**Hand-over after the customer visit: debris removal spacecraft with a robot arm**

The customer removes dead satellites for their former operators. They want one craft a year.

**The job**
- Catch two clients of 50 to 300 kg, one after the other, in the same orbital plane at 900 km. Lower each to 600 km within six months.
- Refuel in orbit for further clients.
- Grip the client's old launcher ring: flange 876 to 960 mm across, 13 mm thick. Accept 15 mm of error across the flange, close within 2 s, and keep hold without power.
- Reach 2 m from the body to the tool flange. Give 20 N and 20 N·m at the hand, fully stretched. On the ground, handle 1 kg with the arm's own weight relieved.
- Beside a client, push and turn in any direction without reorienting first.
- No single computer failure may end the mission.

**The launcher**
- Its 48 pins and push-off springs, 7 mm across, enter 4 mm on a 937 mm circle. Its leaves hook behind a 6 mm lip in an 880 mm bore, and need a groove 892 mm across and 10 mm high. An umbilical mates outside the ring.
- Stowed size at most 1.9 x 1.9 m, and 2.0 m along the launch axis. Dry mass at most 450 kg.
- 10 g on the whole craft, 20 g on single fittings.
- Electrically dead until it has left the launcher.

**Power and surroundings**
- 1,100 W from sunlight at the start of life, on a 28 V bus.
- Vacuum; the arm sees -40 to +70 °C.

**Cost**
- Hardware at most 15 million euros a craft. Nothing should need tooling that pays only over a series.

The designer's answer:

## What lowering two clients costs in propellant

Going from 900 to 600 km takes about 157 m/s. I expect 395 kg dry and about 545 kg fuelled, so 845 kg with the heaviest client. Down, back up alone and down again asks (845 + 545 + 845) x 157 = 351 kN·s. Hydrazine at 2,160 m/s would take 163 kg, more than two 70 litre tanks hold. A 40 mN, 650 W Hall thruster at about 14,700 m/s takes 24 kg of xenon; a 20 litre tank holds about 30 kg. So xenon lowers the clients, and hydrazine does the close work.

Twelve 1 N thrusters stand in pairs on six brackets, canted 70 and 20 degrees, so that combinations give every force and torque both ways. The Hall thruster tilts 35 degrees each way, because the centre of mass moves when a client is held.

## Bringing the tanks' load down to the ring

The launcher holds the craft by a ring, so the tanks should load that ring directly. A central tube of 880 mm would be filled wall to wall by two 440 mm tanks, with no room for their mounts. I use four webs of 12 mm 6061 instead, screwed together as a pinwheel, with a tank in each of three quadrants.

Filled to the brim, the tanks weigh about 200 kg. At 10 g that is 19.6 kN, or on average 1.6 kN on each of the twelve M6 screws between webs and base plate. The base plate is milled from 36 mm 6061 down to ribs and a 3 mm floor. The 7075 launcher ring sits on it with 48 M6 screws. Sideways, 545 kg at 10 g and 0.65 m gives 35 kN·m, and 4 x 35,000 / (48 x 0.916) = 3.2 kN on the worst screw.

The six walls are sandwiches: 24 mm honeycomb between 0.5 mm aluminium skins. A solid sheet of the same bending stiffness would be 12 mm thick and weigh 33 kg/m², against about 5. Carbon skins would be lighter still, but the mass limit doesn't need them and the cost aim speaks against them.

## Finding 1,100 W

A panel of 648 x 1,216 mm with 78 cells gives 190 W. A whole 1.35 x 1.3 m wall would give about 420 W at that density, so the craft needs wings. Two panels a side would each be about 940 mm wide and would cover the side hatch when folded. Three of 648 mm leave it free. Six panels give 1,140 W.

The hinge lines open by torsion springs, with viscous dampers inside the coils. A spring of 2.5 mm wire, 26 mm in mean diameter with 14 turns, gives about 0.32 N·m a radian. Wound 120 degrees when open, it still pushes with 0.68 N·m at the latch. Two tie rods hold each folded wing; breakers part them, and springs draw them out of the inner panels.

## An arm that folds past itself

A single boom for 2 m of reach would be about 1.75 m long, fit the deck only from corner to corner and reach only one sphere of points. Two links of 900 mm with an elbow fold onto the deck. Their tubes are 112 mm across and lie in planes 124 mm apart, so they pass with 11 mm to spare. Six joints would place the hand; the seventh lets the elbow swing clear of wings and client while the hand stays still.

The tubes are drawn 6061 with 2 mm walls, bonded to 7075 ends. At 20 N and 2.38 m they bend about 1.2 mm. For the launch, three bolts hold the arm on conical posts.

## Seven joints from two designs

At the grip, 20 N and 20 N·m ask 20 x 2.38 + 20 = 68 N·m of the shoulder and 20 x 1.48 + 20 = 50 N·m of the elbow. I take 160:1 strain wave gears: size 32, rated 137 N·m, for the three shoulder joints, and size 25, rated 67 N·m, for the other four. The motors give 1.25 x 160 = 200 and 0.67 x 160 = 107 N·m before losses. Spring-applied brakes hold when power goes.

Each output turns on two angular bearings. Taking only the 17 mm between the large pair's ball rows, 68 N·m loads a row with 4.0 kN, against 18.3 kN. The small pair sees 50 / 0.013 = 3.8 kN, against 14 kN.

Temperature settles the material round them. An aluminium housing would loosen or squeeze a 125 mm steel ring by 13.4e-6 x 125 x 60 = 0.10 mm. Titanium changes the fit by 0.012 mm, so hubs and bearing housings are titanium and the other housings 7075.

## Keeping hold without power

Three hooked fingers, two inside the ring and one outside, pull the flange onto a palm between four horns. The wrist's peak torque could load one nose with an estimated 4.9 kN, which the lever turns into 4.9 x 52 / 28.8 = 8.8 kN along the toggles. The actuator's 1,000 N brake can't hold that directly. So the toggles end 1.5 degrees past centre with the crosshead on the palm, and the load presses it onto that stop. The fingers are hardened 420 steel; the crosshead is bronze and slides in the cheeks.

## Leads, supply and staying dead

One 5 mm harness and a 2 mm camera cable run through 13 mm tubes in the joints, so on the arm, leads show only at the gripper. The wing leads cross the hinges in slack loops. Two flight computers each have a radio, a star camera and their own lead to every wheel, thruster pair and valve module. Three plunger switches in the launcher ring inhibit the power unit until two have left the launcher's flange.

## Making one a year

Nothing here pays for a mould or a die. Structure and joints are milled, turned, sawn or laser cut from stock. The same housing serves elbow and wrist, and the same angle serves posts and rails. Motors, gears, bearings, tanks, engines, avionics and honeycomb are bought.

## Building it and getting back in

Ring and base plate come first, then webs with tanks, then ring wall, deck and bottom wall. The pipes are welded and leak-tested while three sides are open. The arm is built on the bench, mounted and wired. Then the side and top walls close, screwed from outside into tapped angles. Four hatches give access to the last joints. The wings go on last.

## Check against the brief

- **Lowering:** 845 x 157 / 0.04 is 38 days of thrust a client. Eclipses and the fixed wings stretch that, by how much depends on how the orbit lies to the Sun. Six months suffice if the engine thrusts 38 / 182 = 21% of the time. That share has to be worked out for the customer's orbit; below it, the wings need a drive. To be tested.
- **Refuelling:** hydrazine has two couplings, and xenon, which lowers the clients, has one of its own in the bottom wall, rated 200 bar against its tank's 186. With only a ground fill valve, the 6 kg left after two heavy clients wouldn't do for a third, which takes (545 + 845) x 157 / 14,700 = 15 kg. The coupling also fills the tank on the ground. A star camera stands 75 mm from its axis, so a tanker's half must stay under 150 mm across. Met, with the transfer in orbit to be tested.
- **Grip:** the horns accept 20 mm either side, against 15, and 60 mm at 50 mm/s takes 1.2 s, against 2. Met. The curved flange needs 43.8 mm between horns 44 mm apart, so smaller rings won't fit. Seating isn't shown: the 0.2 mm left must cover the tolerances of ring and palm, so the gap has to be set from the client's drawing. Holding without power is to be tested.
- **Arm:** 2.29 m to the tool flange, against 2; 20 N and 20 N·m are within every joint's rating. Met. The 1 kg ground payload adds at most 23 N·m with the weight relieved. Met. Unrelieved, the arm's own weight would ask an estimated 370 N·m of the shoulder, so every ground test needs the relief rig.
- **Pushing and turning every way:** to be tested.
- **Computer failure:** to be tested. Radios, star cameras and the sun sensors on side and top walls are divided between the computers. The other units' leads are doubled, except to the X-band transmitter and horizon sensor, which only the first computer reaches; the test must do without them. The wrist camera has one cable, which ends at the second computer. If the pictures went no further, losing that computer would leave the hand blind, and the first has all its 30 sockets taken. So a buffered splitter card in the second computer draws its supply from either one, and passes the pictures to the first through the link between them. That link's 4 mm have room for a 2 mm coaxial cable and four 0.7 mm wires. Arm and Hall thruster are single.
- **Launcher ring:** sizes met, but the 48 screw notches cut 13 mm gaps in the lip; the launcher must confirm that its leaves hook between them. A sun sensor stands 20 mm past the separation plane, 631 mm from the axis; the launcher must leave room there.
- **Stowed size:** about 1.66 x 1.67 x 1.77 m, within 1.9 x 1.9 x 2.0. Met.
- **Dry mass:** 395 kg estimated, of 450 allowed. Met, to be weighed.
- **Launch loads:** to be tested.
- **Dead until separated:** the three switches see to it; to be tested.
- **Power:** 1,140 W at the wings at the start of life. If conversion loses more than 3.5%, the 28 V bus gets less than 1,100 W. The losses of leads and power unit are to be added up before release; if they come to more, the wings need more cells and so larger panels, as these have no room for another row. To be tested.
- **Vacuum and temperature:** the output bearings' fits hold by calculation. The rotor bearings sit in 7075, which shifts their fit by about 11.6e-6 x 37 x 60 = 0.026 mm; their clearance has to be worked out, or the seats sleeved in titanium. The rest is to be tested.
- **Cost:** not costed, so the 15 million euros aren't shown; the bought units need quotes. Aluminium skins, repeated joints and stock-cut parts serve it.

Three trade-offs remain. The wings have no drive, so thrust direction and sunlight compete. The engine tilts about one axis, so the arm must park the client in that plane. And only the dampers time the wings: nothing ties the hinges together or reports them open. Both are missed. Still to be worked out are the run of cords round hinges that fold opposite ways, and switches whose leads cross those hinges; the model has neither.

design.py (build123d, millimetres) builds the pieces and their assembly, and ends with product, the parts list, where each made piece names the folder of its shop programs. Its other words: bodies: what moves as one, the first standing still; joins: how the copies of a body hold; joints: a tree, each at 0 in the pose drawn; stops: copies that meet at the end of a range; loops: pins that close a linkage; couples: gears, screws, belts and cables; springs: their two ends; cables: drawn only; order: each copy with the way it comes from, and how far; show: about six seconds of the product at work; stands: false if it is held, hung or bolted down; mounted: what a wall, door or bench holds; yearly: how many are made in a year; spec: the ratings, loads, sizes and flows of such a product; drives: what moves each axis; tools: tool points with their payload; tolerances: datums, sizes and fits that matter, by piece. Part 1 of 5:

FILE: design.py
"""Debris removal spacecraft: a cubic bus, two folding solar wings and a seven-joint capture arm."""

import math
import random
from collections import defaultdict
from dataclasses import dataclass

from build123d import *


# ---------------------------------------------------------------- bus
BUS_SIDE, BUS_DEPTH = 1350, 1300
ENGINE_REACH = 195  # the lowest thing under the bus
BUS_CENTRE = ENGINE_REACH + BUS_SIDE / 2
SKIN, CORE = 0.5, 24  # honeycomb walls
WALL = CORE + 2 * SKIN
INSIDE = BUS_SIDE / 2 - WALL
INSERT_DEPTH, INSERT_BORE, HEAD_SINK, FEED_HOLE = 14, 6.5, 6, 16
ANGLE_LEG, ANGLE_WALL, ANGLE_LENGTH, ANGLE_GAUGE = 40, 6, 1200, 24  # corner posts and edge rails
ANGLE_HOLES = (-470, -160, 160, 470)
WEB, WEB_OFFSET, WEB_BAR = 12, 12, 26  # four shear webs, screwed together like a pinwheel
WEB_RIBS = (330, 550, 735, 920, 1080)
WEB_WALL_SCREWS, PINWHEEL_SCREWS, WEB_FOOT_SCREW, WEB_DECK_SCREWS = (*WEB_RIBS[::2], 586), WEB_RIBS[::2], 575, (200, 480)
WEB_PLATE_SCREWS = (490, 505, 520)  # these take the tanks' load straight into the base plate
HATCH, HATCH_RIM, HATCH_SINK, HATCH_COVER = (220, 180), 16, 5, 2  # sunk under the blankets
HATCHES = {"Top wall": [Pos(-330, -180), Pos(330, -180)], "Wing wall": [Pos(150, 400)]}
FILM, CRINKLE_CELL = 1.5, (80, 42)
CRINKLE = {"Ring wall": 6, "Top wall": 9.5, "Wing wall": 8.5, "Bottom wall": 8.5, "Arm deck": 6}
VENT = 0.3  # the blankets' seams let the air out at launch
RADIATOR = (560, 300, 0.25)  # each sheds 56 W at 30 C, seven of them 390 W; the black skins pass the top wall's heat to them
RADIATORS = {"Bottom wall": [(u, v, 90) for u in (-300, 300) for v in (-300, 290)], "Wing wall": [(440, 190, 90)], "Arm deck": [(-468, -335, 90)]}

RING_OD, RING_ID, RING_PROUD = 958, 880, 8
RING_CIRCLE, RING_SCREWS, RING_SEAT = 937, 48, (7, 4)  # the face is the separation plane; the launcher's shear pins and push-off springs sit in these seats
RING_LIP, RING_GROOVE = 6, (6, 10)  # the launcher's leaves hook behind this lip in the bore, and let go inward
SWITCH_CIRCLE, SWITCH_START, SWITCH_BARREL, SWITCH_TRAVEL = 942, 22.5, (6, 12), 3  # three switches in the ring's notches, which the launcher's flange presses flush
CONNECTOR, CONNECTOR_AT, CONNECTOR_SCREWS, RING_LEAD = (48, 14), (489, -82.5), 36, 4.5  # the launcher's umbilical; socket and screws stay under the separation plane
RING_NOTCH, RING_NOTCH_DEPTH, RING_FLUTE, RING_SCREW_CIRCLE = 13, 8, 12, 916
PLATE_OD, PLATE, PLATE_FLANGE, PLATE_HUB = 1060, 36, 12, 872
PLATE_CIRCLE, PLATE_SCREWS, RIM_ID, RIM_CIRCLE, RIM_HOLES = 1016, 48, 836, 854, 24
RIB, RIB_TOP, PLATE_FLOOR, POCKET_RADIUS = 6, 5, 3, 7
RIB_LINES = (  # one quarter of the rib pattern
    ((88, 0), (88, 420)), ((282, 0), (282, 92), (266, 226), (240, 360)),
    ((0, 248), (88, 248), (266, 226), (370, 210)), ((88, 137), (282, 92), (420, 66)),
    ((88, 248), (282, 92), (420, -66)), ((88, 248), (-88, 137)), ((88, 248), (-88, 412)))
RIB_NODES, NODE_D = ((88, 248), (282, 92)), 40
PAD_OUTLINE = ((88, 137), (282, 92), (282, -92), (88, -137))
PAD_CENTRE, PAD_POCKET, PAD_HOLES, PAD_LUG = 190, 148, 126, 26

# ---------------------------------------------------------------- wings
PANEL_WIDTH, PANEL_HEIGHT, PANEL, PANEL_GAP = 648, 1216, 18, 60
WING_FRONT, WING_START = 80, 728
CELL_PITCH, CELL_COUNT, CELL_CLIP, CELL, CELL_SEAM = (94, 88), (6, 13), 12, 0.6, 0.8
BUS_BAR, BUS_BAR_PITCH = (1.5, 0.1), 36  # two ribbons run across each row of cells
FOLD_OFFSET = 3  # a fold's axis stands this far off the panels' face
TANG_LENGTH, TANG_HEIGHT, UPPER_BLOCK = 60, 100, 152
KNUCKLE_BOX, KNUCKLE_PLAY = (42, 38), 0.25
STOP_HEIGHT, STOP_BODY, STOP_KNUCKLE, STOP_RELIEF = 136, 19, 16, 24
HINGE_PIN, HINGE_GRIP, HINGE_SEAT = 8, 80, 18  # ISO 7379 shoulder screw
HINGE_BUSH, HINGE_FLOAT = (HINGE_PIN, 10, 17, 15), 0.1  # the pin floats in dry PTFE-lined bushes, whose flanges take the thrust
BUSH_SEAT = HINGE_GRIP / 2 - HINGE_FLOAT - 1
COIL_WIRE, COIL_D, COIL_TURNS, COIL_PITCH, COIL_LEG, COIL_PRELOAD = 2.5, 26, 14, 2.9, 14, 120  # 0.68 N m at the latch, four times what bushes, latch pin and lead ask
COIL_ROOM, COIL_SLOT = (32, 22), 6
DAMPER_OD, DAMPER_PEG, DAMPER_PEGS = 20, (3, 4), 15  # inside the coil; a hinge opens in about 10 to 15 s
LATCH_AT, LATCH_PIN, LATCH_TAIL, LATCH_PLAY = (15, -13), (5, 22), 3, 0.5
LATCH_DEPTH, LATCH_LIFT, LATCH_PLUG = 4.5, 5, (6, 8)
LATCH_WIRE, LATCH_COIL, LATCH_TURNS, LATCH_FREE = 0.5, 4.5, 18, 32
PLUG_TIP = TANG_HEIGHT / 2 - LATCH_PLUG[1]
LATCH_SEAT = LATCH_PIN[1] - LATCH_DEPTH
ROOT_AXIS = (712, 150)  # behind the panel, so that the stowed wing clears the side antenna
ROOT_HEIGHT, ROOT_FOOT, ROOT_FOOT_SPAN, ROOT_BLOCK = 130, 8, (-50, 105), (48, 74)
ROOT_HOLES = [(y, z) for y in (-40, 95) for z in (-45, 45)]
ROOT_STAND = ROOT_AXIS[0] - BUS_SIDE / 2
LEAD_LINE, WING_LEAD = UPPER_BLOCK / 2, 235  # the wing's leads run between the hinge blocks
PANEL_FEED, LEAD_SHIFT = (-CELL_PITCH[0] / 2, LEAD_LINE), 14  # under a cell; the outward run lies lower, so that no two meet between folded panels
STOWED_HEIGHT = ROOT_STAND + ROOT_AXIS[1] - WING_FRONT - PANEL
HOLD_DOWN, HOLD_BOSS = 2.5 * CELL_PITCH[1], (15, FOLD_OFFSET - 0.1)  # between four cells; the bosses of the folded panels meet
HOLD_DOWN_AT = ROOT_AXIS[1] + WING_START + PANEL_WIDTH / 2 - ROOT_AXIS[0] - BUS_DEPTH / 2
SEAT_D, SEAT_DEPTH = 20, 2  # the 45 degree cone by which a panel's bush or a boom's saddle sits in its cup
SEAT_GAP = HOLD_BOSS[1] - SEAT_DEPTH
HOLD_DOWN_HEIGHT = STOWED_HEIGHT - SEAT_GAP
TIE_ROD, TIE_ROD_HOLE, TIE_ROD_STUB, BREAKER = 6, 8, 20, 29  # a key in its tip screws the rod into the tip panel; it breaks at a notch under that panel
TIE_ROD_NOTCH = SEAT_GAP + 2 * (PANEL + 2 * FOLD_OFFSET) - HOLD_BOSS[1]  # above the cup's rim
TIE_ROD_STROKE = TIE_ROD_NOTCH + 3  # its spring draws it out of both inner panels and under the cup's floor

# ---------------------------------------------------------------- arm joints
RATIO = 160
ROTOR_BEARING = (25, 37, 7)  # 6805
SHAFT_END, SHAFT_BORE, SHAFT_SHOULDER, SHAFT_FLAT = 22, 17, 28.5, 10.2
TUBE_OD, TUBE_ID, HUB_PILOT, HUB_PILOT_HEIGHT = 15, 13, 32, 3
BRAKE_OD, BRAKE, BRAKE_CIRCLE, BRAKE_SCREWS = 60, 14, 52, 3
ENCODER_OD, ENCODER, READER_GAP, READER_ANGLES = 40, 3, 0.3, (90, 270)
BOARD_OD, BOARD_BORE, BOARD, BOARD_CIRCLE, STANDOFF = 92, 18, 1.6, 82, 25
END_FLANGE, END_RIM, LEAD_HOLE = 90, 3, 6
LEAD_ANGLE, BRAKE_LEAD, HEATER_LEAD = 15, 160, 200
HARNESS_PLUGS, HARNESS = 25, 5  # the two harness sockets lie this far from the axis, at 180 and 0 degrees
VIDEO_OFFSET = 4  # the wrist camera's coaxial cable runs this far beside the harness
HUB_DOWEL, DOWEL_POSITION, DOWEL_PRESS = 22.5, 0.02, 0.03  # a dowel at this angle, true within this zone, clocks each link on its hub; its seat is this much under its size
NIP = 0.1  # the outer rings stand this proud of their housing, so that the retainer clamps them
STOP_LUG, STOP_TOOTH, STOP_REACH, STOP_FILLET = 10, 7, 6.8, 2.1  # lug and tooth in degrees: they meet at 171.5 each way
NUT_PITCH, WAVE_HUB, WAVE_WASHER = 0.75, (34, 6), 1
COVER_NOSE, STOP_RING, ROTOR_FLOAT = (42, 2), (30, 1.5, 32.7), 0.05  # the gear's thrust, 233 N at most, moves the rotor back by no more than its float; bore, thickness, skirt
JOINT_SCREWS, SPLINE_SCREWS, LINK_FLOOR = 8, 12, 8
SLIDE, HUB_PLAY, BOND, REGISTER = 0.03, 0.07, 0.1, 0.15  # off the shaft's diameter: a pilot, a pilot beside a dowel, a bonded seat, a register over 100


@dataclass(frozen=True)
class Joint:
    """Sizes of a joint cartridge. Its output face is z = 0, and it reaches back along -z."""
    name: str
    gear: int  # strain wave frame size
    spline: tuple  # outside, width, bolt circle
    cup: tuple  # length, boss, boss bore, bolt circle, boss thickness, screw
    bearing: tuple  # bore, outside, width
    motor: tuple  # outside, stack, end winding, air gap, rotor bore
    flange: int
    flange_circle: int
    pilot: int
    hub_circle: int
    screw: int  # in flange and spline; the hub's are one size up
    screw_lengths: tuple  # flange, spline, cup, hub
    dowel: tuple  # diameter, length
    rated: int
    peak: int

    def __post_init__(self):
        m, z = self.screw, {}
        z["z_bearing"] = -3 - m
        z["z_seat"] = z["z_bearing"] - m - 1
        z["z_spacer"] = z["z_bearing"] - self.bearing[2]
        z["z_nut"] = z["z_spacer"] - (m - 1) - self.bearing[2]
        z["z_hub_end"] = z["z_nut"] - m - 1
        z["z_spline"] = z["z_hub_end"] - 1 - (2 * m - 2)
        z["z_motor"] = z["z_spline"] - self.spline[1]
        z["z_cup"] = z["z_motor"] + self.cup[0]
        z["z_wall"] = z["z_motor"] - 2.5 - ROTOR_BEARING[2]
        z["z_stack"] = z["z_wall"] - 0.5 - self.motor[2]
        z["z_rear"] = z["z_stack"] - self.motor[1] - self.motor[2] - 1
        z["z_ring"] = z["z_rear"] + COVER_NOSE[1] - ROTOR_BEARING[2]
        z["z_washer"] = z["z_ring"] - STOP_RING[1] - WAVE_WASHER
        z["z_cover"] = z["z_rear"] - 4
        z["z_brake"] = z["z_rear"] - 9
        z["z_encoder"] = z["z_brake"] - BRAKE - 0.5
        z["z_board"] = z["z_cover"] - END_RIM - STANDOFF
        z["teeth_d"] = self.gear * 2.54
        z["inner_race"] = self.bearing[0] + 0.3 * (self.bearing[1] - self.bearing[0])
        z["outer_race"] = self.bearing[1] - 0.3 * (self.bearing[1] - self.bearing[0])
        z["hub_od"], z["hub_bore"] = self.bearing[1] - 6, self.bearing[0] - 7
        z["hub_web"] = self.screw_lengths[3] - LINK_FLOOR + 5
        self.__dict__.update(z)


SMALL = Joint("Small", 25, (85, 10, 75), (31.8, 40, 20, 30, 5.3, 6), (75, 95, 10), (60, 14, 4.5, 44, 33), 134, 120, 103, 50, 4, (16, 20, 16, 16), (6, 12), 67, 176)
LARGE = Joint("Large", 32, (110, 14, 100), (37.8, 52, 26, 40, 6.8, 8), (100, 125, 13), (70, 18, 5, 51, 40), 166, 151, 135, 76, 5, (20, 25, 20, 20), (8, 16), 137, 372)

# ---------------------------------------------------------------- arm links
BOOM_OD, BOOM_ID, SPIGOT = 112, 108, 25
BOOM_WALL, BOOM_SEAT, BOOM_GLUE = 2, 108.5, 0.3  # the drawn tube's ends are bored to size, for a glue line of 0.15
BOOM_SPIGOT = BOOM_SEAT - BOOM_GLUE
SHEAR_PIN = (6, 12)  # four dowels, reamed at assembly, carry the torque across each screwed spigot
FOREARM_PLANE, ELBOW_AT, FOREARM_LEAN = 1680, (556, 645), 2
BOOM_PLANES = 124  # the booms pass each other when folded
FOREARM, UPPER_ARM, UPPER_SLOPE = 900, 900, 45
HEAD_FLAT, HEAD_LID_FLAT, HEAD_LENGTH, HEAD_OPENING, LID_CIRCLE = 48, 88, 75, 60, 69
WRAP_START, WRAP, WRAP_BANDS, WRAP_SEAM, WRAP_ANGLE = 140, 0.5, 5, 3, 359
WRIST_DROP, TOOL_LENGTH = 77, 205
CORNER_LENGTH, CORNER_NECK, PLUG_OD, PLUG_LENGTH = 96, 78, 66, 21
ELBOW_LENGTH, ELBOW_STUB, HOUSING_WALL, BOSS_OD, BOSS_HEIGHT, BOSS_HOLE = 133, 80, 3, 70, 28, 16
SHOULDER_LENGTH, SHOULDER_AXIS, SHOULDER_STUB, SHOULDER_NECK = 156, 85, 108, 116
COVER, COVER_SKIRT, COVER_SEAM, COVER_SCREWS = 3, 10, 6.5, (100, 180, 260)
SOCKET_LENGTH, BOOM_COLLAR = 45, 30
FOOT_CIRCLE, FOOT_OD, FOOT, DOWEL_CIRCLE = 160, 184, 10, 168
POST_TOP, POST_BORE, POST_CAP, POST_RIM = 40, 44, 14, 8
POSTS = {"Lock post": (150, 8, 12), "Hold-down post": (90, 6, 16)}  # bolt circle and screws of the foot, thread in the top
HOLD_DOWN_PITCH = 2
SADDLE_D, SADDLE_NOSE, SADDLE_BACK, SADDLE_REACH, LOCK_STATIONS, RELEASE_HEIGHT = 64, 30, 44, 88, (330, 600), 45  # launch locks
ARM_BOLT, BOLT_FLANGE, BOLT_STROKE, KEY_HOLE = 25, 17, 12, 9  # a key through the upper boom, or past the wrist tube, drives the bolt down against its spring
RETRACTOR_WIRE, RETRACTOR_COIL, RETRACTOR_TURNS, RETRACTOR_FREE, RETRACTOR_POCKET = 0.8, 10.5, 6, 28, (11.5, 8)
OUTRIGGER, OUTRIGGER_EAR, OUTRIGGER_BED = 68, (28, 40), (48, 36)  # a motor fills the wrist tube, so its bolt stands beside it, toward the elbow
CATCHER, CATCHER_SCREWS = (18, 3), 28
BOLT_HEAD_AT = BOOM_OD / 2 + 8
UPPER_PLANE = FOREARM_PLANE - BOOM_PLANES
SHOULDER_REACH = SHOULDER_STUB + LINK_FLOOR
PEDESTAL_HEIGHT = UPPER_PLANE - SHOULDER_REACH + LARGE.z_seat - BUS_DEPTH
UPPER_TUBE = UPPER_ARM - SHOULDER_AXIS - LINK_FLOOR - BOOM_COLLAR - ELBOW_STUB
FORE_TUBE = FOREARM - WRIST_DROP - SOCKET_LENGTH - HEAD_LENGTH
WRIST_TUBE = TOOL_LENGTH - SOCKET_LENGTH - ELBOW_STUB
WRAP_PITCH = (FOREARM - WRIST_DROP + SMALL.z_seat - 9 - WRAP_START) / WRAP_BANDS
LOCK_HEIGHT = UPPER_PLANE - SADDLE_REACH - SEAT_GAP - BUS_DEPTH

# ---------------------------------------------------------------- gripper
FORCE_SENSOR, TOOL_OD, TOOL_CIRCLE, TOOL_SPIGOT = 30, 100, 80, 31.5
TOOL_DOWEL, DOWEL_SLOT = 90, 1  # the force sensor takes its two dowels in radial slots, so that they only clock it
CHEEK, CHEEK_GAP, CHEEK_WIDTH, GRIPPER_BLOCK = 5, 40, 72, 30
BULKHEAD_AT, BULKHEAD, ACTUATOR, ROD_GUIDE = 218, 10, (36, 170, 26), 80  # diameter, length, bolt circle
PALM_TOP, PALM, PALM_BLOCK = 336, (94, 110, 10), 28
CLIENT_FLANGE, SQUEEZE = 13, 0.3  # a launcher ring's flange of 42 x 13; the empty fingers close this much further, so they spring on it with about 1 kN each
HORN, HORN_GAP, HORN_WALL, HORN_MOUTH, HORN_TOP = 15, 44, 13, 84, 33  # four horns lead the flange in from 20 to either side, and keep it from turning
FINGER_WIDTH, FINGER, TOGGLE, GRIPPER_PIN, JAW_SLEEVE, JAW_BOSS = 16, 8, 3.9, 6, 16, 28  # pins and guides run in a PFPE vacuum grease
CROSS_PIN = (35, PALM_TOP - PALM_BLOCK - FINGER_WIDTH / 2)  # shut, the crosshead stops on the palm
TOGGLE_LENGTH, TOGGLE_ANGLE, STROKE = 57, -1.5, 60  # the toggles end past centre: a load on the jaws presses them onto that stop, and none reaches the actuator
GUIDE, GUIDE_PLAY = (12, CHEEK - 0.5), 0.1  # the crosshead's tongues run in slots of the cheeks, which take the toggles' side thrust
JAW_PIVOT, JAW_KNEE = (67, 328), (50, 376)
JAW_NOSE = (15, PALM_TOP + CLIENT_FLANGE - SQUEEZE + FINGER_WIDTH / 2)  # the noses reach over a flange that is still 15 off the palm, and pull it down
TAIL_PIN = (CROSS_PIN[0] + TOGGLE_LENGTH * math.cos(math.radians(TOGGLE_ANGLE)), CROSS_PIN[1] + TOGGLE_LENGTH * math.sin(math.radians(TOGGLE_ANGLE)))
CHEEK_SCREWS = {"base": (12, 19), "bulkhead": (27, BULKHEAD_AT + BULKHEAD / 2), "palm": (12, PALM_TOP - 19)}
CHEEK_DOWEL, CHEEK_DOWELS, CHEEK_LEADS, CHEEK_LEAD_HOLE = (8, 16), 26, (41, 150), 14  # the dowels, reamed at assembly, carry the tool's torque
CAMERA_SCREWS, CAMERA_AXIS, RING_SENSOR, SENSOR_THREAD = (20, 262), 44, (0, -42), (8, 1)

# ---------------------------------------------------------------- equipment
MAST_HEIGHT, MAST_CIRCLE, MAST_STRUT, DISC_D, DISC = 112, 90, 10, 170, 16
MAST_BRACE = (4, 56)  # degrees from its leg, at the foot and at the head
MAST_RING, MAST_PAD, MAST_SCREWS = 8, (18, 7), 15  # each leg stands on a pad between two screws
MAST_SLEEVE = (5.3, 8, MAST_PAD[1] + 1, 12)  # metal sleeves take the screws' clamp off the nylon
DISC_SCREW_ANGLE, DISC_SCREW_SEAT = 20, 6
PATCH, PATCH_THICK, PATCH_FOOT, PATCH_STAND, PATCH_POSTS = 172, 10, 148, 56, 84
FUEL_TANK, XENON_TANK = (440, 640, 255, WEB_RIBS[:2]), (300, 420, 185, WEB_RIBS[3:])  # diameter, length, off the axis, ribs
TANK_BOLTS, TANK_TAB = 30, 24
STAY, STAY_FOOT, STAY_FOOT_AT, STAY_EYE, STAY_EYE_OFF = (20, 12), (22, 26), 635, 24, 18  # stays to the webs' edges keep each tank from swinging about the bus's axis
STAYED_RIBS = {FUEL_TANK: ((WEB_RIBS[0], -1), (WEB_RIBS[1], 1)), XENON_TANK: ((WEB_RIBS[4], 1),)}  # rib, and the side of it on which the stays lie
WHEEL_D, WHEEL_HEIGHT, WHEEL_HOLES, WHEEL_TILT, CRADLE = 220, 80, 190, 55, 14
THRUSTER_CANTS, THRUSTER_FACE, THRUSTER_TOE = (70, 20), 34, (22, 14)  # the twelve give each force and each torque alone, both ways
THRUSTER_BRACKET, THRUSTER_HOLES, THRUSTER_FEED = (84, 56), 40, 42
ENGINE_FOOT, ENGINE_HOLES, STAR_CAMERA_HEIGHT = 160, 140, 150
GIMBAL_BASE, GIMBAL_AXIS, GIMBAL_POST, GIMBAL_PIN, GIMBAL_PLATE, GIMBAL_FEED = (220, 110), 60, (84, 104), 12, (-2, 6), 45
ENGINE_TILT, ENGINE_AIM = 35, -27  # it stands aimed at the craft's own centre of mass, and tilts to follow it when a client is held
ENGINE_LOCK, LOCK_PIN, PULLER = 38, 6, (22, 44, 12)  # for the launch a pin, this far under the tilt axis, holds it so: 1 kN at 20 g
BENCH, BENCH_SENSORS = (440, 130, 16), 45
CASE, CASE_WALL, CASE_FLOOR, CONTROLLER_BOARD, CONTROLLER_BOARD_HOLES = (148, 130, 36), 3, 9, (140, 96), (128, 84)
CASE_HOLE, CASE_LID, CASE_PORT, CASE_NOTCHES = 14, 2, 20, (18, 14, 31, 14)  # notches for the plugs of supply, computer, arm and computer
PLUG_PEG, PEG_INSET, PEG_PITCH = 3, (6.55, 4.58), (8.4, 16.7)  # pegs of the Mini-Fit and Micro-Fit sockets
BOX_FOOT, BOX_LUG, BOX_SOCKET, SOCKET_PITCH = 4, 16, (20, 12, 8), (28, 24)
BOXES = {  # length, width, height, columns and rows of sockets
    "Battery": (380, 260, 140, 1, 2), "Flight computer": (260, 200, 160, 5, 6), "Radio": (200, 140, 70, 4, 1), "Power unit": (340, 240, 160, 6, 6),
    "Thruster supply": (320, 220, 120, 3, 2), "Gyro unit": (160, 140, 110, 1, 2), "Valve module": (260, 160, 110, 4, 4),
    "X-band transmitter": (160, 120, 50, 2, 1), "Navigation receiver": (120, 120, 45, 3, 1), "Magnetometer": (90, 90, 45, 2, 1)}

PITCH = {2.5: 0.45, 3: 0.5, 4: 0.7, 5: 0.8, 6: 1, 8: 1.25, 12: 1.75}
CLEAR = {3: 3.4, 4: 4.5, 5: 5.5, 6: 6.6, 8: 9}
CAP_HEAD = {3: (5.5, 2.5), 4: (7, 3), 5: (8.5, 4), 6: (10, 5), 8: (13, 6)}  # ISO 4762: head, key
BUTTON_HEAD = {3: (5.7, 1.65, 2), 4: (7.6, 2.2, 2.5), 5: (9.5, 2.75, 3)}  # ISO 7380: head, height, key
SHOULDER_SCREW = {6: (10, 4.5, 5, 9.5), 8: (13, 5.5, 6, 11)}  # ISO 7379: head, height, thread, its length
UP, DOWN = (Align.CENTER, Align.CENTER, Align.MIN), (Align.CENTER, Align.CENTER, Align.MAX)
FLIP = Rot(180, 0, 0)


def polar(radius, degrees):
    return radius * math.cos(math.radians(degrees)), radius * math.sin(math.radians(degrees))


def on_circle(circle, count, z=0, start=0):
    """Places on a bolt circle, looking along +z."""
    return [Pos(*polar(circle / 2, start + 360 * k / count), z) for k in range(count)]


def corners(a, b, z=0):
    return [Pos(sx * a / 2, sy * b / 2, z) for sx in (-1, 1) for sy in (-1, 1)]


def pair(a, z=0):
    return [Pos(-a / 2, 0, z), Pos(a / 2, 0, z)]


def radial(diameter, z, angles):
    """Places on a barrel, looking outward."""
    return [Rot(0, 0, a) * Pos(diameter / 2, 0, z) * Rot(0, 90, 0) for a in angles]


def flipped(places):
    return [place * FLIP for place in places]


def holes(places, diameter, depth):
    """Holes sunk from each place, against the way it looks."""
    with Locations(*places):
        Cylinder(diameter / 2, depth, align=DOWN, mode=Mode.SUBTRACT)


def section(points, edge=0.3, plane=Plane.XZ):
    """Half section of a turned piece from (diameter, z) points; its square outside corners are broken by edge."""
    p = [Vector(d / 2, z) for d, z in points]
    sense = sum(a.cross(b).Z for a, b in zip(p, p[1:] + p[:1]))
    outline = []
    for before, here, after in zip(p[-1:] + p, p, p[1:] + p[:1]):
        a, b = here - before, after - here
        square = abs(a.normalized().dot(b.normalized())) < 0.1
        if edge and square and here.X > 0 and a.cross(b).Z * sense > 0 and min(a.length, b.length) > 2.4 * edge:
            outline += [here - a.normalized() * edge, here + b.normalized() * edge]
        else:
            outline.append(here)
    return plane * Face(Wire.make_polygon(outline if sense > 0 else outline[::-1]))


def ring_section(bore, outside, top, length, edge=0.3):
    return section([(bore, top), (outside, top), (outside, top - length), (bore, top - length)], edge)


def steps(*rows):
    """(diameter, from z, to z) rows as section points."""
    return [(d, z) for d, *span in rows for z in span]


EIGHT, FOUR = [22.5 + 45 * k for k in range(8)], [90 * k for k in range(4)]
ALONG_X = Plane(origin=(0, 0, 0), x_dir=(0, 1, 0), z_dir=(0, 0, -1))  # a section's z runs along +x


# ================================================================ standard parts
def make_cap_screw(d, length):
    head, key = CAP_HEAD[d]
    with BuildPart() as screw:
        revolve(section([(0, d), (0.9 * head, d), (head, 0.9 * d), (head, 0), (d, 0), (d, 0.12 * d - length), (0.76 * d, -length), (0, -length)], 0), Axis.Z)
        with BuildSketch(Plane.XY.offset(d)):
            RegularPolygon(key / 2, 6, major_radius=False)
        extrude(amount=-0.55 * d, mode=Mode.SUBTRACT)
    return screw.part


def make_button_screw(d, length):
    head, height, key = BUTTON_HEAD[d]
    with BuildPart() as screw:
        revolve(section([(0, height), (0.5 * head, height), (0.9 * head, 0.4 * height), (head, 0.15 * height), (head, 0), (d, 0), (d, 0.12 * d - length), (0.76 * d, -length), (0, -length)], 0), Axis.Z)
        with BuildSketch(Plane.XY.offset(height)):
            RegularPolygon(key / 2, 6, major_radius=False)
        extrude(amount=-0.6 * height, mode=Mode.SUBTRACT)
    return screw.part


def make_set_screw(d, length):
    with BuildPart() as screw:
        Cylinder(d / 2, length, align=DOWN)
        with BuildSketch():
            RegularPolygon(d / 4, 6, major_radius=False)
        extrude(amount=-length / 2, mode=Mode.SUBTRACT)
    return screw.part


def make_shoulder_screw(d, length):
    head, height, thread, run = SHOULDER_SCREW[d]
    with BuildPart() as screw:
        revolve(section([(0, height), *steps((head, height, 0), (d - SLIDE, 0, -length), (thread, -length, -length - run)), (0, -length - run)], 0.2), Axis.Z)
        with BuildSketch(Plane.XY.offset(height)):
            RegularPolygon(d / 4, 6, major_radius=False)
        extrude(amount=-0.4 * d, mode=Mode.SUBTRACT)
    return screw.part


def make_lock_nut(d):
    flats, hexagon, height = {5: (8, 4.7, 6.2), 6: (10, 5.2, 7)}[d]  # ISO 7040
    with BuildPart() as nut:
        with BuildSketch():
            RegularPolygon(flats / 2, 6, major_radius=False)
        extrude(amount=hexagon)
        with Locations((0, 0, hexagon)):
            Cone(0.47 * flats, 0.4 * flats, height - hexagon, align=UP)
        holes([Pos(0, 0, height)], d, height)
    return nut.part


def make_dowel(d, length):
    with BuildPart() as dowel:
        revolve(section([(0, 0), (d, 0), (d, length), (0, length)], 0.2), Axis.Z)
    return dowel.part


def make_flanged_bush(bore, outside, length, flange):
    """Its flange, 1 thick, stands on z = 0."""
    with BuildPart() as bush:
        revolve(section(steps((flange, 1, 0), (outside, 0, 1 - length), (bore, 1 - length, 1)), 0.2), Axis.Z)
    return bush.part


def make_heat_set_insert(d, length):
    with BuildPart() as insert:
        revolve(ring_section(d, d + 1, 0, length, 0), Axis.Z)
    return insert.part


def make_flange_bolt():
    with BuildPart() as bolt:
        add(make_cap_screw(8, ARM_BOLT))
        Cylinder(BOLT_FLANGE / 2, 2, align=UP)
    return bolt.part


def make_standoff():
    with BuildPart() as standoff:
        with BuildSketch():
            RegularPolygon(2.75, 6, major_radius=False)
        extrude(amount=STANDOFF)
        Cylinder(1.5, 8, align=DOWN)
        holes([Pos(0, 0, STANDOFF)], 3, 9)
    return standoff.part


def make_lead_bush(hole, length):
    """Lines a hole that a lead passes; its collar stands on z = 0."""
    with BuildPart() as bush:
        revolve(section(steps((hole + 1.5, 1, 0), (hole - SLIDE, 0, -length), (0.75 * hole, -length, 1)), 0.2), Axis.Z)
    return bush.part


def make_feed_bush(length):
    """Bonded into a sandwich where leads pass; it reaches through both skins."""
    with BuildPart() as bush:
        revolve(ring_section(0.75 * FEED_HOLE, FEED_HOLE - BOND, length, length, 0.6), Axis.Z)
    return bush.part


def ball_track(size, play=0):
    bore, outside, width = size
    return Plane.XZ * Pos((bore + outside) / 4, width / 2) * Face(Wire.make_circle(0.135 * (outside - bore) - play))


def make_inner_ring(size):
    bore, outside, width = size
    with BuildPart() as ring:
        revolve(ring_section(bore, bore + 0.315 * (outside - bore), width, width), Axis.Z)
        revolve(ball_track(size), Axis.Z, mode=Mode.SUBTRACT)
    return ring.part


def make_outer_ring(size):
    """With its balls and cage, which lie back from the faces."""
    bore, outside, width = size
    cage, race = bore + 0.315 * (outside - bore) + 0.5, outside - 0.315 * (outside - bore)
    with BuildPart() as ring:
        revolve(section([*steps((race, 0, 0.4), (cage, 0.4, width - 0.4), (race, width - 0.4, width)), (outside, width), (outside, 0)]), Axis.Z)
        revolve(ball_track(size, SLIDE), Axis.Z)
    return ring.part


def make_wave_washer():
    with BuildPart() as washer:
        revolve(ring_section(33, ROTOR_BEARING[1] - 0.6, WAVE_WASHER, WAVE_WASHER, 0), Axis.Z)
    return washer.part


# ================================================================ joint cartridge
def flange_holes(j, z):
    return on_circle(j.flange_circle, JOINT_SCREWS, z, 22.5)


def hub_holes(j, z):
    return on_circle(j.hub_circle, JOINT_SCREWS, z)


def hub_dowel(j, z):
    return on_circle(j.hub_circle, 1, z, HUB_DOWEL)


def cup_holes(j, z):
    return on_circle(j.cup[3], JOINT_SCREWS, z, 22.5)


def spline_holes(j, z):
    return on_circle(j.spline[2], SPLINE_SCREWS, z)


def board_holes(z):
    return on_circle(BOARD_CIRCLE, 4, z, 45)


def brake_holes(z):
    return on_circle(BRAKE_CIRCLE, BRAKE_SCREWS, z)


def lead_hole(z):
    return on_circle(BOARD_CIRCLE, 1, z, LEAD_ANGLE)


def sector(degrees, about, mode):
    """A wedge from the axis, in the sketch at hand."""
    Polygon((0, 0), polar(100, about - degrees / 2), polar(100, about + degrees / 2), align=None, mode=mode)


def lug_span(j):
    return -1, -j.screw - 0.7


def hub_blank(j):
    """As turned, with a collar from which the stop lug is milled."""
    seat, thread, (top, bottom) = j.bearing[0], j.bearing[0] - 1, lug_span(j)
    with BuildPart() as blank:
        revolve(section(steps(
            (HUB_PILOT - HUB_PLAY, HUB_PILOT_HEIGHT, 0), (j.hub_od, 0, top), (j.hub_od + 2 * STOP_REACH, top, bottom), (j.hub_od, bottom, j.z_bearing + 0.5),
            (j.inner_race, j.z_bearing + 0.5, j.z_bearing), (seat, j.z_bearing, j.z_nut + 1), (thread - 1.2, j.z_nut + 1, j.z_nut - 0.5), (thread, j.z_nut - 0.5, j.z_hub_end),
            (j.hub_bore, j.z_hub_end, j.z_cup), (j.cup[2], j.z_cup, j.z_cup + 4), (TUBE_OD, j.z_cup + 4, HUB_PILOT_HEIGHT))), Axis.Z)
    return blank.part


def make_output_hub(j):
    rim = j.hub_od / 2
    with BuildPart() as hub:
        add(hub_blank(j))
        with BuildSketch() as waste:
            Circle(rim + STOP_REACH + 1)
            Circle(rim, mode=Mode.SUBTRACT)
            sector(STOP_LUG, 0, Mode.SUBTRACT)
            fillet(waste.vertices().filter_by(lambda v: abs(math.hypot(v.X, v.Y) - rim) < 0.01), STOP_FILLET)
        extrude(amount=j.z_bearing, mode=Mode.SUBTRACT)
        revolve(ring_section(j.cup[1] + 2, j.hub_bore, -j.hub_web, -j.hub_web - j.z_cup, 0), Axis.Z, mode=Mode.SUBTRACT)  # lightens it round the cup's seat
        holes(hub_holes(j, 0), j.screw + 1, j.hub_web - 2)
        holes(hub_dowel(j, 0), j.dowel[0] - DOWEL_PRESS, j.dowel[1] / 2 + 2)
        holes(flipped(cup_holes(j, j.z_cup)), j.cup[5], 2 * j.cup[5] + 1)
    return hub.part


def make_bearing_retainer(j):
    """Clamps the outer rings. The hub's lug runs in its recess and meets the tooth, which bears the joint's peak torque."""
    tip = j.hub_od / 2 + STOP_FILLET + 0.2
    track = tip + STOP_REACH - 0.1
    with BuildPart() as retainer:
        revolve(ring_section(j.hub_od + 1, j.flange, -1, -1 - j.z_bearing), Axis.Z)
        with BuildSketch(Plane.XY.offset(-1)) as recess:
            Circle(track)
            sector(STOP_TOOTH, 180, Mode.SUBTRACT)
            fillet(recess.vertices().sort_by(Axis.X)[:2], STOP_FILLET)
            Circle(tip)
        extrude(amount=-j.screw, mode=Mode.SUBTRACT)
        holes(flange_holes(j, -1), CLEAR[j.screw], -j.z_bearing)
        holes(flange_holes(j, -1), CAP_HEAD[j.screw][0] + 1, j.screw)
    return retainer.part


def make_bearing_housing(j):
    with BuildPart() as housing:
        revolve(section(steps(
            (j.flange, j.z_bearing - NIP, j.z_seat), (j.pilot - REGISTER, j.z_seat, j.z_hub_end - 4), (j.spline[0] + 7, j.z_hub_end - 4, j.z_spline - 4),
            (j.spline[0], j.z_spline - 4, j.z_spline), (round(j.teeth_d + 1.5), j.z_spline, j.z_hub_end - 1),
            (j.outer_race, j.z_hub_end - 1, j.z_nut), (j.bearing[1], j.z_nut, j.z_bearing - NIP))), Axis.Z)
        holes(flange_holes(j, j.z_bearing), CLEAR[j.screw], j.z_bearing - j.z_seat)
        holes(spline_holes(j, j.z_hub_end - 1), j.screw, j.z_hub_end - 1 - j.z_spline)
    return housing.part


def make_inner_spacer(j):
    """Ground with the outer spacer, to suit the measured bearings: the stack keeps its nip, and the nut gives the built-in preload."""
    with BuildPart() as spacer:
        revolve(ring_section(j.bearing[0] + 0.1, j.inner_race, j.z_spacer, j.screw - 1), Axis.Z)
    return spacer.part


def make_outer_spacer(j):
    with BuildPart() as spacer:
        revolve(ring_section(j.outer_race, j.bearing[1] - 0.1, j.z_spacer, j.screw - 1), Axis.Z)
    return spacer.part


def make_preload_nut(j):
    """Set with thread lock."""
    thread = j.bearing[0] - 1
    with BuildPart() as nut:
        revolve(ring_section(thread, thread + 11, j.z_nut, j.z_nut - j.z_hub_end), Axis.Z)
        holes(on_circle(thread + 6, 4, j.z_nut), 2.2, j.z_nut - j.z_hub_end)  # for a pin spanner
    return nut.part


def make_cup_clamp(j):
    with BuildPart() as clamp:
        revolve(ring_section(j.cup[2] + 1, j.cup[1], j.z_cup - j.cup[4], 2), Axis.Z)
        holes(cup_holes(j, j.z_cup - j.cup[4]), CLEAR[j.cup[5]], 2)
    return clamp.part


def make_cable_tube(j):
    """Turns with the hub; its collar centres the flexspline, and its far end carries the output encoder."""
    end, od = j.z_encoder - 2 * ENCODER - 1, TUBE_OD - SLIDE
    with BuildPart() as tube:
        revolve(section(steps((od, HUB_PILOT_HEIGHT, j.z_cup + 4), (j.cup[2] - SLIDE, j.z_cup + 4, j.z_cup - 4), (od, j.z_cup - 4, end), (TUBE_ID, end, HUB_PILOT_HEIGHT))), Axis.Z)
    return tube.part


def make_motor_housing(j):
    stator, rim = j.motor[0], j.spline[0] + 7
    with BuildPart() as housing:
        revolve(section(steps(
            (rim, j.z_motor + 4, j.z_motor - 4), (stator + 5, j.z_motor - 4, j.z_cover + 5), (END_FLANGE, j.z_cover + 5, j.z_cover),
            (stator, j.z_cover, j.z_stack), (stator - 3, j.z_stack, j.z_wall), (ROTOR_BEARING[1], j.z_wall, j.z_motor - 2.5),
            (33, j.z_motor - 2.5, j.z_motor - 0.8), (round(j.teeth_d + 1.5), j.z_motor - 0.8, j.z_motor), (j.spline[0], j.z_motor, j.z_motor + 4))), Axis.Z)
        holes(spline_holes(j, j.z_motor), CLEAR[j.screw], 4)
        if j.spline[2] < END_FLANGE:
            holes(spline_holes(j, j.z_cover + 5), 7.5, 5)  # the spline's screws and their driver pass here
        holes(board_holes(j.z_cover + 5), 3, 5)
        holes(lead_hole(j.z_cover + 5), LEAD_HOLE, 5)
        holes(radial(stator + 6, j.z_cover + 10, [LEAD_ANGLE]), 7, 5)  # motor leads, and the vent
    return housing.part


def make_rotor_stop():
    """Passes the wave washer's preload to the rear bearing. Its skirt, faced to suit the measured stack, is the rotor's hard stop on the end cover."""
    bore, thick, skirt = STOP_RING
    end = ROTOR_FLOAT - thick - WAVE_WASHER
    with BuildPart() as stop:
        revolve(section(steps((ROTOR_BEARING[1] - 0.1, 0, -thick), (skirt, -thick, end), (bore, end, 0)), 0.1), Axis.Z)
    return stop.part


def make_end_cover(j):
    nose = j.z_rear + COVER_NOSE[1]
    with BuildPart() as cover:
        revolve(section(steps(
            (COVER_NOSE[0], nose, j.z_rear), (j.motor[0] - SLIDE, j.z_rear, j.z_cover), (END_FLANGE, j.z_cover, j.z_cover - END_RIM),
            (BRAKE_OD + 2, j.z_cover - END_RIM, j.z_brake), (STOP_RING[0], j.z_brake, j.z_washer), (ROTOR_BEARING[1], j.z_washer, nose))), Axis.Z)
        holes(board_holes(j.z_cover), CLEAR[3], END_RIM)
        holes(lead_hole(j.z_cover), LEAD_HOLE, END_RIM)
        holes(brake_holes(j.z_rear), 3, j.z_rear - j.z_brake)
    return cover.part


def make_rotor_shaft(j):
    front, end, tip = j.z_spline + WAVE_HUB[1], j.z_encoder - ENCODER, SHAFT_END - SLIDE
    magnets, journal, rear = (j.z_stack + 2, j.z_stack - j.motor[1] - 2), ROTOR_BEARING[0], j.z_ring + ROTOR_BEARING[2]
    with BuildPart() as shaft:
        revolve(section(steps(
            (tip, front, j.z_motor + 0.3), (journal, j.z_motor + 0.3, j.z_wall), (SHAFT_SHOULDER, j.z_wall, magnets[0] + 1.5),
            (j.motor[4] + 2, magnets[0] + 1.5, magnets[0]), (j.motor[4] - 2 * SLIDE, *magnets), (SHAFT_SHOULDER, magnets[1], rear),
            (journal, rear, j.z_brake), (tip, j.z_brake, end), (SHAFT_BORE, end, front))), Axis.Z)
        for top, bottom in ((front, j.z_spline), (j.z_brake - 1, end)):  # flats for the wave generator's set screw and the brake hub
            with Locations((SHAFT_FLAT, 0, top)):
                Box(2, SHAFT_END, top - bottom, align=(Align.MIN, Align.CENTER, Align.MAX), mode=Mode.SUBTRACT)
    return shaft.part


def make_circular_spline(j):
    with BuildPart() as spline:
        revolve(ring_section(1.002 * j.teeth_d, j.spline[0], j.z_spline, j.spline[1], 0.5), Axis.Z)
        holes(spline_holes(j, j.z_spline), CLEAR[j.screw], j.spline[1])
    return spline.part


def make_flexspline(j):
    d, wall, (_, boss, bore, _, thick, screw) = 0.993 * j.teeth_d, 0.012 * j.teeth_d, j.cup
    floor = j.z_cup - 1.2
    with BuildPart() as cup:
        revolve(section([
            (bore, j.z_cup), (boss, j.z_cup), (boss, floor), (d - 7 * wall, floor), (d - wall, floor - 3 * wall), (d - wall, j.z_spline + 1), (d, j.z_spline),
            (d, j.z_motor), (d - 3 * wall, j.z_motor), (d - 3 * wall, floor - 3.5 * wall), (d - 8 * wall, floor - wall), (boss, floor - wall),
            (boss, j.z_cup - thick), (bore, j.z_cup - thick)], 0), Axis.Z)
        holes(cup_holes(j, j.z_cup), CLEAR[screw], thick)
    return cup.part


def make_wave_generator(j):
    balls = 0.82 * j.teeth_d
    with BuildPart() as plug:
        revolve(section([
            *steps((WAVE_HUB[0], j.z_spline + WAVE_HUB[1], j.z_spline), (balls - 4, j.z_spline, j.z_spline - 2), (balls + 4, j.z_spline - 2, j.z_spline)),
            *steps((0.95 * j.teeth_d, j.z_spline, j.z_motor + 0.3), (SHAFT_END, j.z_motor + 0.3, j.z_spline + WAVE_HUB[1]))]), Axis.Z)
        holes(radial(WAVE_HUB[0], j.z_spline + 3, [0]), 4, 7)
    return plug.part


def make_stator(j):
    od, stack, winding, gap, _ = j.motor
    top, bottom = j.z_stack, j.z_stack - stack
    with BuildPart() as stator:
        revolve(section(steps(
            (od - 4, top + winding, top), (od - SLIDE, top, bottom), (od - 4, bottom, bottom - winding),
            (gap + 2.6, bottom - winding, bottom), (gap, bottom, top), (gap + 2.6, top, top + winding)), 0.5), Axis.Z)
        with Locations((0, 0, top)), PolarLocations(gap / 2, 18):
            Box(2, 1.2, stack, align=DOWN, mode=Mode.SUBTRACT)  # slot mouths
    return stator.part


def make_rotor(j):
    _, stack, _, gap, bore = j.motor
    with BuildPart() as rotor:
        revolve(ring_section(bore, gap - 1.2, j.z_stack + 2, stack + 4), Axis.Z)
        with Locations((0, 0, j.z_stack + 2)), PolarLocations(gap / 2 - 0.6, 20):
            Box(4, 0.5, stack + 4, align=DOWN, mode=Mode.SUBTRACT)  # between the magnets
    return rotor.part


def make_brake_body():
    with BuildPart() as body:
        revolve(section([(BRAKE_OD, 0), (BRAKE_OD, -BRAKE), *steps((29, -BRAKE, -4.8), (46, -4.8, -2), (29, -2, 0))]), Axis.Z)
        holes(brake_holes(0), CLEAR[3], BRAKE)
    return body.part


def make_brake_disc():
    with BuildPart() as disc:
        revolve(section(steps((28, -1, -2.1), (45, -2.1, -4.7), (28, -4.7, -10), (SHAFT_END, -10, -1)), 0), Axis.Z)
        with Locations((SHAFT_FLAT + 0.02, 0, -1)):
            Box(1.5, 9, 9, align=(Align.MIN, Align.CENTER, Align.MAX))  # the flat in its bore
    return disc.part


def make_encoder_ring(bore):
    with BuildPart() as ring:
        revolve(ring_section(bore, ENCODER_OD, 0, ENCODER), Axis.Z)
    return ring.part


def make_encoder_reader(reach):
    """Stands on the board, and looks at its ring's rim from reach above it."""
    face = ENCODER_OD / 2 + READER_GAP
    with BuildPart() as reader:
        with Locations((face + 2, 0, 0)):
            Box(6, 14, reach, align=(Align.MIN, Align.CENTER, Align.MIN))
        with Locations((face, 0, reach)):
            Box(2, 8, ENCODER, align=(Align.MIN, Align.CENTER, Align.MAX))
    return reader.part


def make_joint_board():
    with BuildPart() as board:
        with BuildSketch():
            Circle(BOARD_OD / 2)
            Circle(BOARD_BORE / 2, mode=Mode.SUBTRACT)
        extrude(amount=BOARD)
        holes(board_holes(BOARD), 3.2, BOARD)
    return board.part


def make_heater(d, top):
    with BuildPart() as heater:
        revolve(ring_section(d + 0.04, d + 0.6, top, 10, 0), Axis.Z)
    return heater.part


# ================================================================ arm links
def barrel_blank(od, top, bottom, stub, width):
    """A housing as milled: a barrel about z, with a block along +x from which its stub is turned."""
    with BuildPart() as blank:
        with BuildSketch(Plane.XY.offset(top)) as outline:
            Circle(od / 2)
            Rectangle(stub, width, align=(Align.MIN, Align.CENTER))
            fillet(outline.vertices().filter_by(lambda v: 1 < v.X < stub - 1), 12)
        extrude(amount=bottom - top)
    return blank.part


ELBOW_AXIS = HEAD_FLAT - BOOM_PLANES

ELBOW_BORE, SHOULDER_BORE, CORNER_BORE = (d - 2 * HOUSING_WALL for d in (SMALL.flange, LARGE.flange, BOOM_OD))
ELBOW_BLANK = (SMALL.flange, SMALL.z_seat, -ELBOW_LENGTH, ELBOW_STUB + SPIGOT, BOOM_OD + 4)
SHOULDER_BLANK = (LARGE.flange, LARGE.z_seat, -SHOULDER_LENGTH, SHOULDER_STUB, SHOULDER_NECK + 4)
CORNER_BLANK = (BOOM_OD, CORNER_LENGTH, 0, WRIST_DROP - 0.5, CORNER_NECK + 4)
# Each stub as turned about its own axis, as (diameter, x): outside from the barrel to its end, then inside back again.
ELBOW_STUB_SECTION = [(190, 0), (190, 32), (132, 68), *steps((BOOM_OD, 68, ELBOW_STUB), (BOOM_SPIGOT, ELBOW_STUB, ELBOW_STUB + SPIGOT), (100, ELBOW_STUB + SPIGOT, 35)), (0, 35), (0, 0)]
SHOULDER_STUB_SECTION = [(222, 0), (222, 43), (146, 84), *steps((SHOULDER_NECK, 84, SHOULDER_STUB), (BOOM_ID, SHOULDER_STUB, SHOULDER_STUB - SPIGOT), (102, SHOULDER_STUB - SPIGOT, 56)), (0, 56), (0, 0)]
CORNER_STUB_SECTION = [(150, 0), (150, 26), (100, 57), *steps((CORNER_NECK, 57, WRIST_DROP - 0.5), (PLUG_OD, WRIST_DROP - 0.5, 36)), (0, 36), (0, 0)]


def stub_waste(points, axis_z):
    """What the lathe takes off a blank, about the stub's axis."""
    with BuildPart() as waste:
        with Locations(Pos(0, 0, axis_z) * Rot(0, 90, 0)):
            Cylinder(150, 150, align=UP)
        revolve(Pos(0, 0, axis_z) * section(points, 0.5, ALONG_X), Axis((0, 0, axis_z), (1, 0, 0)), mode=Mode.SUBTRACT)
    return waste.part


def barrel_room(j, bore, length):
    return section([(0, j.z_seat + 1), (j.pilot + 3, j.z_seat + 1), (j.pilot, j.z_seat - 0.5), (j.pilot, j.z_seat - 2 * j.screw - 2), (bore, j.z_seat - 2 * j.screw - 2), (bore, -length), (0, -length)], 0)


def cover_screws(od, length):
    return radial(od, COVER_SKIRT / 2 - length, COVER_SCREWS)


def stub_screws(axis_z, od, x, angles=EIGHT):
    return [Pos(0, 0, axis_z) * Rot(0, 90, 0) * place for place in radial(od, x, angles)]


def shoulder_screws(angles=EIGHT):
    return stub_screws(-SHOULDER_AXIS, SHOULDER_NECK, SHOULDER_STUB - SPIGOT / 2, angles)


def link_dowel(name, link):
    """Where a joint's dowel meets the inside of a link's floor, in that link's frame."""
    spot = (link.inverse() * hub_frame(name) * hub_dowel(ARM[name][0], 0)[0]).position
    return [Pos(spot.X, spot.Y, LINK_FLOOR)]


def make_elbow_housing():
    """Holds the elbow joint on the upper boom; the wrist pitch joint has the same housing."""
    with BuildPart() as housing:
        add(barrel_blank(*ELBOW_BLANK))
        revolve(barrel_room(SMALL, ELBOW_BORE, ELBOW_LENGTH), Axis.Z, mode=Mode.SUBTRACT)
        add(stub_waste(ELBOW_STUB_SECTION, ELBOW_AXIS), mode=Mode.SUBTRACT)
        holes(flange_holes(SMALL, SMALL.z_seat), SMALL.screw, 2 * SMALL.screw + 2)
        holes(cover_screws(SMALL.flange, ELBOW_LENGTH), CLEAR[3], HOUSING_WALL + 1)
    return housing.part


def make_shoulder_housing():
    with BuildPart() as housing:
        add(barrel_blank(*SHOULDER_BLANK))
        revolve(barrel_room(LARGE, SHOULDER_BORE, SHOULDER_LENGTH), Axis.Z, mode=Mode.SUBTRACT)
        add(stub_waste(SHOULDER_STUB_SECTION, -SHOULDER_AXIS), mode=Mode.SUBTRACT)
        holes(flange_holes(LARGE, LARGE.z_seat), LARGE.screw, 2 * LARGE.screw + 2)
        holes(cover_screws(LARGE.flange, SHOULDER_LENGTH), CLEAR[3], HOUSING_WALL + 1)
        holes(shoulder_screws(), CLEAR[5], 5)
        holes(shoulder_screws(FOUR), SHEAR_PIN[0], 5)
    return housing.part


def make_housing_cover(j):
    """Its rim lies on z = 0 and its skirt in the barrel. The harness loops into the cable tube inside the boss."""
    skirt, crown = j.flange - 2 * HOUSING_WALL - 0.1, -COVER - BOSS_HEIGHT
    with BuildPart() as cover:
        revolve(section(steps(
            (skirt, COVER_SKIRT, 0), (j.flange, 0, -COVER), (BOSS_OD, -COVER, crown), (BOSS_HOLE, crown, crown + 2),
            (BOSS_OD - 4, crown + 2, 0), (skirt - 9, 0, COVER_SKIRT)), 0.8), Axis.Z)
        for side in (-1, 1):  # the seam across its face
            with BuildSketch(Plane.XY.offset(-COVER)), Locations((0, side * (BOSS_OD / 2 + 1 + j.flange / 4))):
                SlotOverall(j.flange / 2, COVER_SEAM, rotation=90)
            extrude(amount=1, mode=Mode.SUBTRACT)
        holes(cover_screws(skirt, 0), 3, 5)
    return cover.part


def make_hub_adapter():
    """Screwed to a large joint's hub; the next housing or the upper boom slides over it."""
    with BuildPart() as adapter:
        revolve(section(steps((BOOM_OD, 0, LINK_FLOOR), (BOOM_ID - REGISTER, LINK_FLOOR, LINK_FLOOR + SPIGOT - 1), (94, LINK_FLOOR + SPIGOT - 1, LINK_FLOOR), (HUB_PILOT, LINK_FLOOR, 0)), 0.5), Axis.Z)
        holes(hub_holes(LARGE, LINK_FLOOR), CLEAR[6], LINK_FLOOR)
        holes(hub_dowel(LARGE, LINK_FLOOR), LARGE.dowel[0], LINK_FLOOR)
        holes(radial(BOOM_ID, LINK_FLOOR + SPIGOT / 2, EIGHT), 5, 8)
        holes(radial(BOOM_ID, LINK_FLOOR + SPIGOT / 2, FOUR), SHEAR_PIN[0] - DOWEL_PRESS, 8)
    return adapter.part


def foot_holes(z):
    return on_circle(FOOT_CIRCLE, 8, z)


def foot_dowels(z):
    return on_circle(DOWEL_CIRCLE, 2, z, 22.5)


def make_pedestal():
    top, tube = PEDESTAL_HEIGHT, LARGE.pilot + 6
    with BuildPart() as pedestal:
        revolve(section(steps((FOOT_OD, 0, FOOT), (tube, FOOT, top - 12), (LARGE.flange, top - 12, top), (LARGE.pilot, top, 0)), 0.5), Axis.Z)
        holes(flange_holes(LARGE, top), LARGE.screw, 12)
        holes(foot_holes(FOOT), CLEAR[8], FOOT)
        holes(foot_holes(top), 15, 12)  # the foot's screws and their driver pass here
        holes(foot_dowels(FOOT), 6 - DOWEL_PRESS, FOOT)
    return pedestal.part


def make_boom_collar():
    """Bonded into the upper boom, and screwed over a hub adapter."""
    end = BOOM_COLLAR + SPIGOT
    with BuildPart() as collar:
        revolve(section(steps((SHOULDER_NECK, 0, BOOM_COLLAR), (BOOM_SPIGOT, BOOM_COLLAR, end), (102, end, SPIGOT), (BOOM_ID, SPIGOT, 0)), 0.5), Axis.Z)
        holes(radial(SHOULDER_NECK, SPIGOT / 2, EIGHT), CLEAR[5], 5)
        holes(radial(SHOULDER_NECK, SPIGOT / 2, FOUR), SHEAR_PIN[0], 5)
    return collar.part


UPPER_KEY_HOLES = [place for station in LOCK_STATIONS for place in radial(BOOM_OD, station - SHOULDER_AXIS - LINK_FLOOR - BOOM_COLLAR, (90, 270))]


def make_boom_tube(length, key_holes=()):
    seat = SPIGOT + 1
    with BuildPart() as tube:
        revolve(section(steps((BOOM_OD, 0, length), (BOOM_SEAT, length, length - seat), (BOOM_OD - 2 * BOOM_WALL, length - seat, seat), (BOOM_SEAT, seat, 0)), 0), Axis.Z)
        if key_holes:
            holes(key_holes, KEY_HOLE, BOOM_WALL + 1)
    return tube.part


def make_boom_wrap():
    with BuildPart() as wrap:
        revolve(ring_section(BOOM_OD + BOND, BOOM_OD + BOND + 2 * WRAP, WRAP_PITCH - WRAP_SEAM, WRAP_PITCH - WRAP_SEAM, 0), Axis.Z, WRAP_ANGLE)
    return wrap.part


def lid_holes(z):
    return on_circle(LID_CIRCLE, 4, z, 45)


def head_blank():
    """The forearm head as turned, about the forearm's axis."""
    with BuildPart() as blank:
        with Locations(Pos(0, 0, HEAD_FLAT) * Rot(0, 90, 0)):
            Sphere(BOOM_OD / 2, arc_size2=0, align=None)
        revolve(Pos(0, 0, HEAD_FLAT) * section([(0, 0), *steps((BOOM_OD, 0, HEAD_LENGTH), (BOOM_SPIGOT, HEAD_LENGTH, HEAD_LENGTH + SPIGOT), (102, HEAD_LENGTH + SPIGOT, HEAD_LENGTH)), (0, HEAD_LENGTH)], 0, ALONG_X), Axis((0, 0, HEAD_FLAT), (1, 0, 0)))
    return blank.part


def head_pocket():
    """Across the forearm: the pocket that is milled from the head's open end."""
    with BuildSketch(Plane.YZ) as pocket:
        with Locations((0, HEAD_FLAT)):
            Circle(BOOM_OD / 2 - 6)
        with Locations((0, HEAD_LID_FLAT / 2)):
            Rectangle(BOOM_OD, HEAD_LID_FLAT - 2 * LINK_FLOOR, mode=Mode.INTERSECT)
        fillet(pocket.vertices(), 11)
    return pocket.sketch


def make_forearm_head():
    """The rounded end of the forearm, which runs along +x; the elbow's hub is screwed to the flat on z = 0."""
    with BuildPart() as head:
        add(head_blank())
        with Locations((SMALL.flange / 2 + 3, 0, 0)):
            Box(200, 200, 30, align=(Align.MAX, Align.CENTER, Align.MAX), mode=Mode.SUBTRACT)
        with Locations((LID_CIRCLE / 2 + 8, 0, HEAD_LID_FLAT)):
            Box(200, 200, 30, align=(Align.MAX, Align.CENTER, Align.MIN), mode=Mode.SUBTRACT)
        extrude(head_pocket(), HEAD_LENGTH, dir=(1, 0, 0), mode=Mode.SUBTRACT)
        holes([Pos(0, 0, HEAD_LID_FLAT)], HEAD_OPENING, HEAD_LID_FLAT - LINK_FLOOR)
        holes([Pos(0, 0, LINK_FLOOR)], HUB_PILOT, LINK_FLOOR)
        holes(hub_holes(SMALL, LINK_FLOOR), CLEAR[5], LINK_FLOOR)
        holes(link_dowel("elbow", HEAD), SMALL.dowel[0], LINK_FLOOR)
        holes(lid_holes(HEAD_LID_FLAT), 3, 8)
    return head.part


def make_head_lid():
    with BuildPart() as lid:
        revolve(section([(0, -2), *steps((HEAD_OPENING - 0.2, -2, 0), (LID_CIRCLE + 8, 0, COVER)), (0, COVER)], 0.5), Axis.Z)
        holes(lid_holes(COVER), CLEAR[3], COVER)
    return lid.part


def make_joint_socket():
    """The collar at a boom's end, which holds a roll joint."""
    j, end = SMALL, -SOCKET_LENGTH - SPIGOT
    with BuildPart() as socket:
        revolve(section(steps((j.flange, j.z_seat, j.z_seat - 10), (BOOM_OD, j.z_seat - 10, -SOCKET_LENGTH), (BOOM_SPIGOT, -SOCKET_LENGTH, end), (j.pilot, end, j.z_seat)), 0.5), Axis.Z)
        holes(flange_holes(j, j.z_seat), j.screw, 10)
    return socket.part


PLUG_SCREWS = 14  # from the hub's face
PLUG_SCREW_ANGLES, PLUG_PIN_ANGLES = EIGHT[::2], EIGHT[1::2]


def corner_screws(angles):
    """Facing the wrist plug's holes, which are counted from the other side."""
    return stub_screws(HEAD_FLAT, CORNER_NECK, WRIST_DROP - PLUG_SCREWS, [180 - angle for angle in angles])


def make_wrist_plug():
    with BuildPart() as plug:
        revolve(section(steps((PLUG_OD - SLIDE, 0, PLUG_LENGTH), (HUB_PILOT, PLUG_LENGTH, 0)), 0.5), Axis.Z)
        holes(hub_holes(SMALL, PLUG_LENGTH), CLEAR[5], PLUG_LENGTH)
        holes(hub_holes(SMALL, PLUG_LENGTH), 9, PLUG_LENGTH - LINK_FLOOR)
        holes(flipped(hub_dowel(SMALL, 0)), SMALL.dowel[0], LINK_FLOOR)
        holes(radial(PLUG_OD, PLUG_SCREWS, PLUG_SCREW_ANGLES), 4, 10)
        holes(radial(PLUG_OD, PLUG_SCREWS, PLUG_PIN_ANGLES), SHEAR_PIN[0] - DOWEL_PRESS, 10)
    return plug.part


def corner_room():
    return section([(0, 0), *steps((HUB_PILOT, 0, LINK_FLOOR), (CORNER_BORE, LINK_FLOOR, CORNER_LENGTH)), (0, CORNER_LENGTH)], 0)


def corner_lid_screws(od):
    return radial(od, CORNER_LENGTH - COVER_SKIRT / 2, COVER_SCREWS)


def make_wrist_corner():
    """Joins the hubs of wrist roll (along +x) and wrist pitch (on z = 0)."""
    with BuildPart() as corner:
        add(barrel_blank(*CORNER_BLANK))
        revolve(corner_room(), Axis.Z, mode=Mode.SUBTRACT)
        add(stub_waste(CORNER_STUB_SECTION, HEAD_FLAT), mode=Mode.SUBTRACT)
        holes(hub_holes(SMALL, LINK_FLOOR), CLEAR[5], LINK_FLOOR)
        holes(link_dowel("wrist pitch", CORNER), SMALL.dowel[0], LINK_FLOOR)
        holes(corner_screws(PLUG_SCREW_ANGLES), CLEAR[4], 7)
        holes(corner_screws(PLUG_PIN_ANGLES), SHEAR_PIN[0], 7)
        holes(corner_lid_screws(BOOM_OD), CLEAR[3], HOUSING_WALL + 1)
    return corner.part
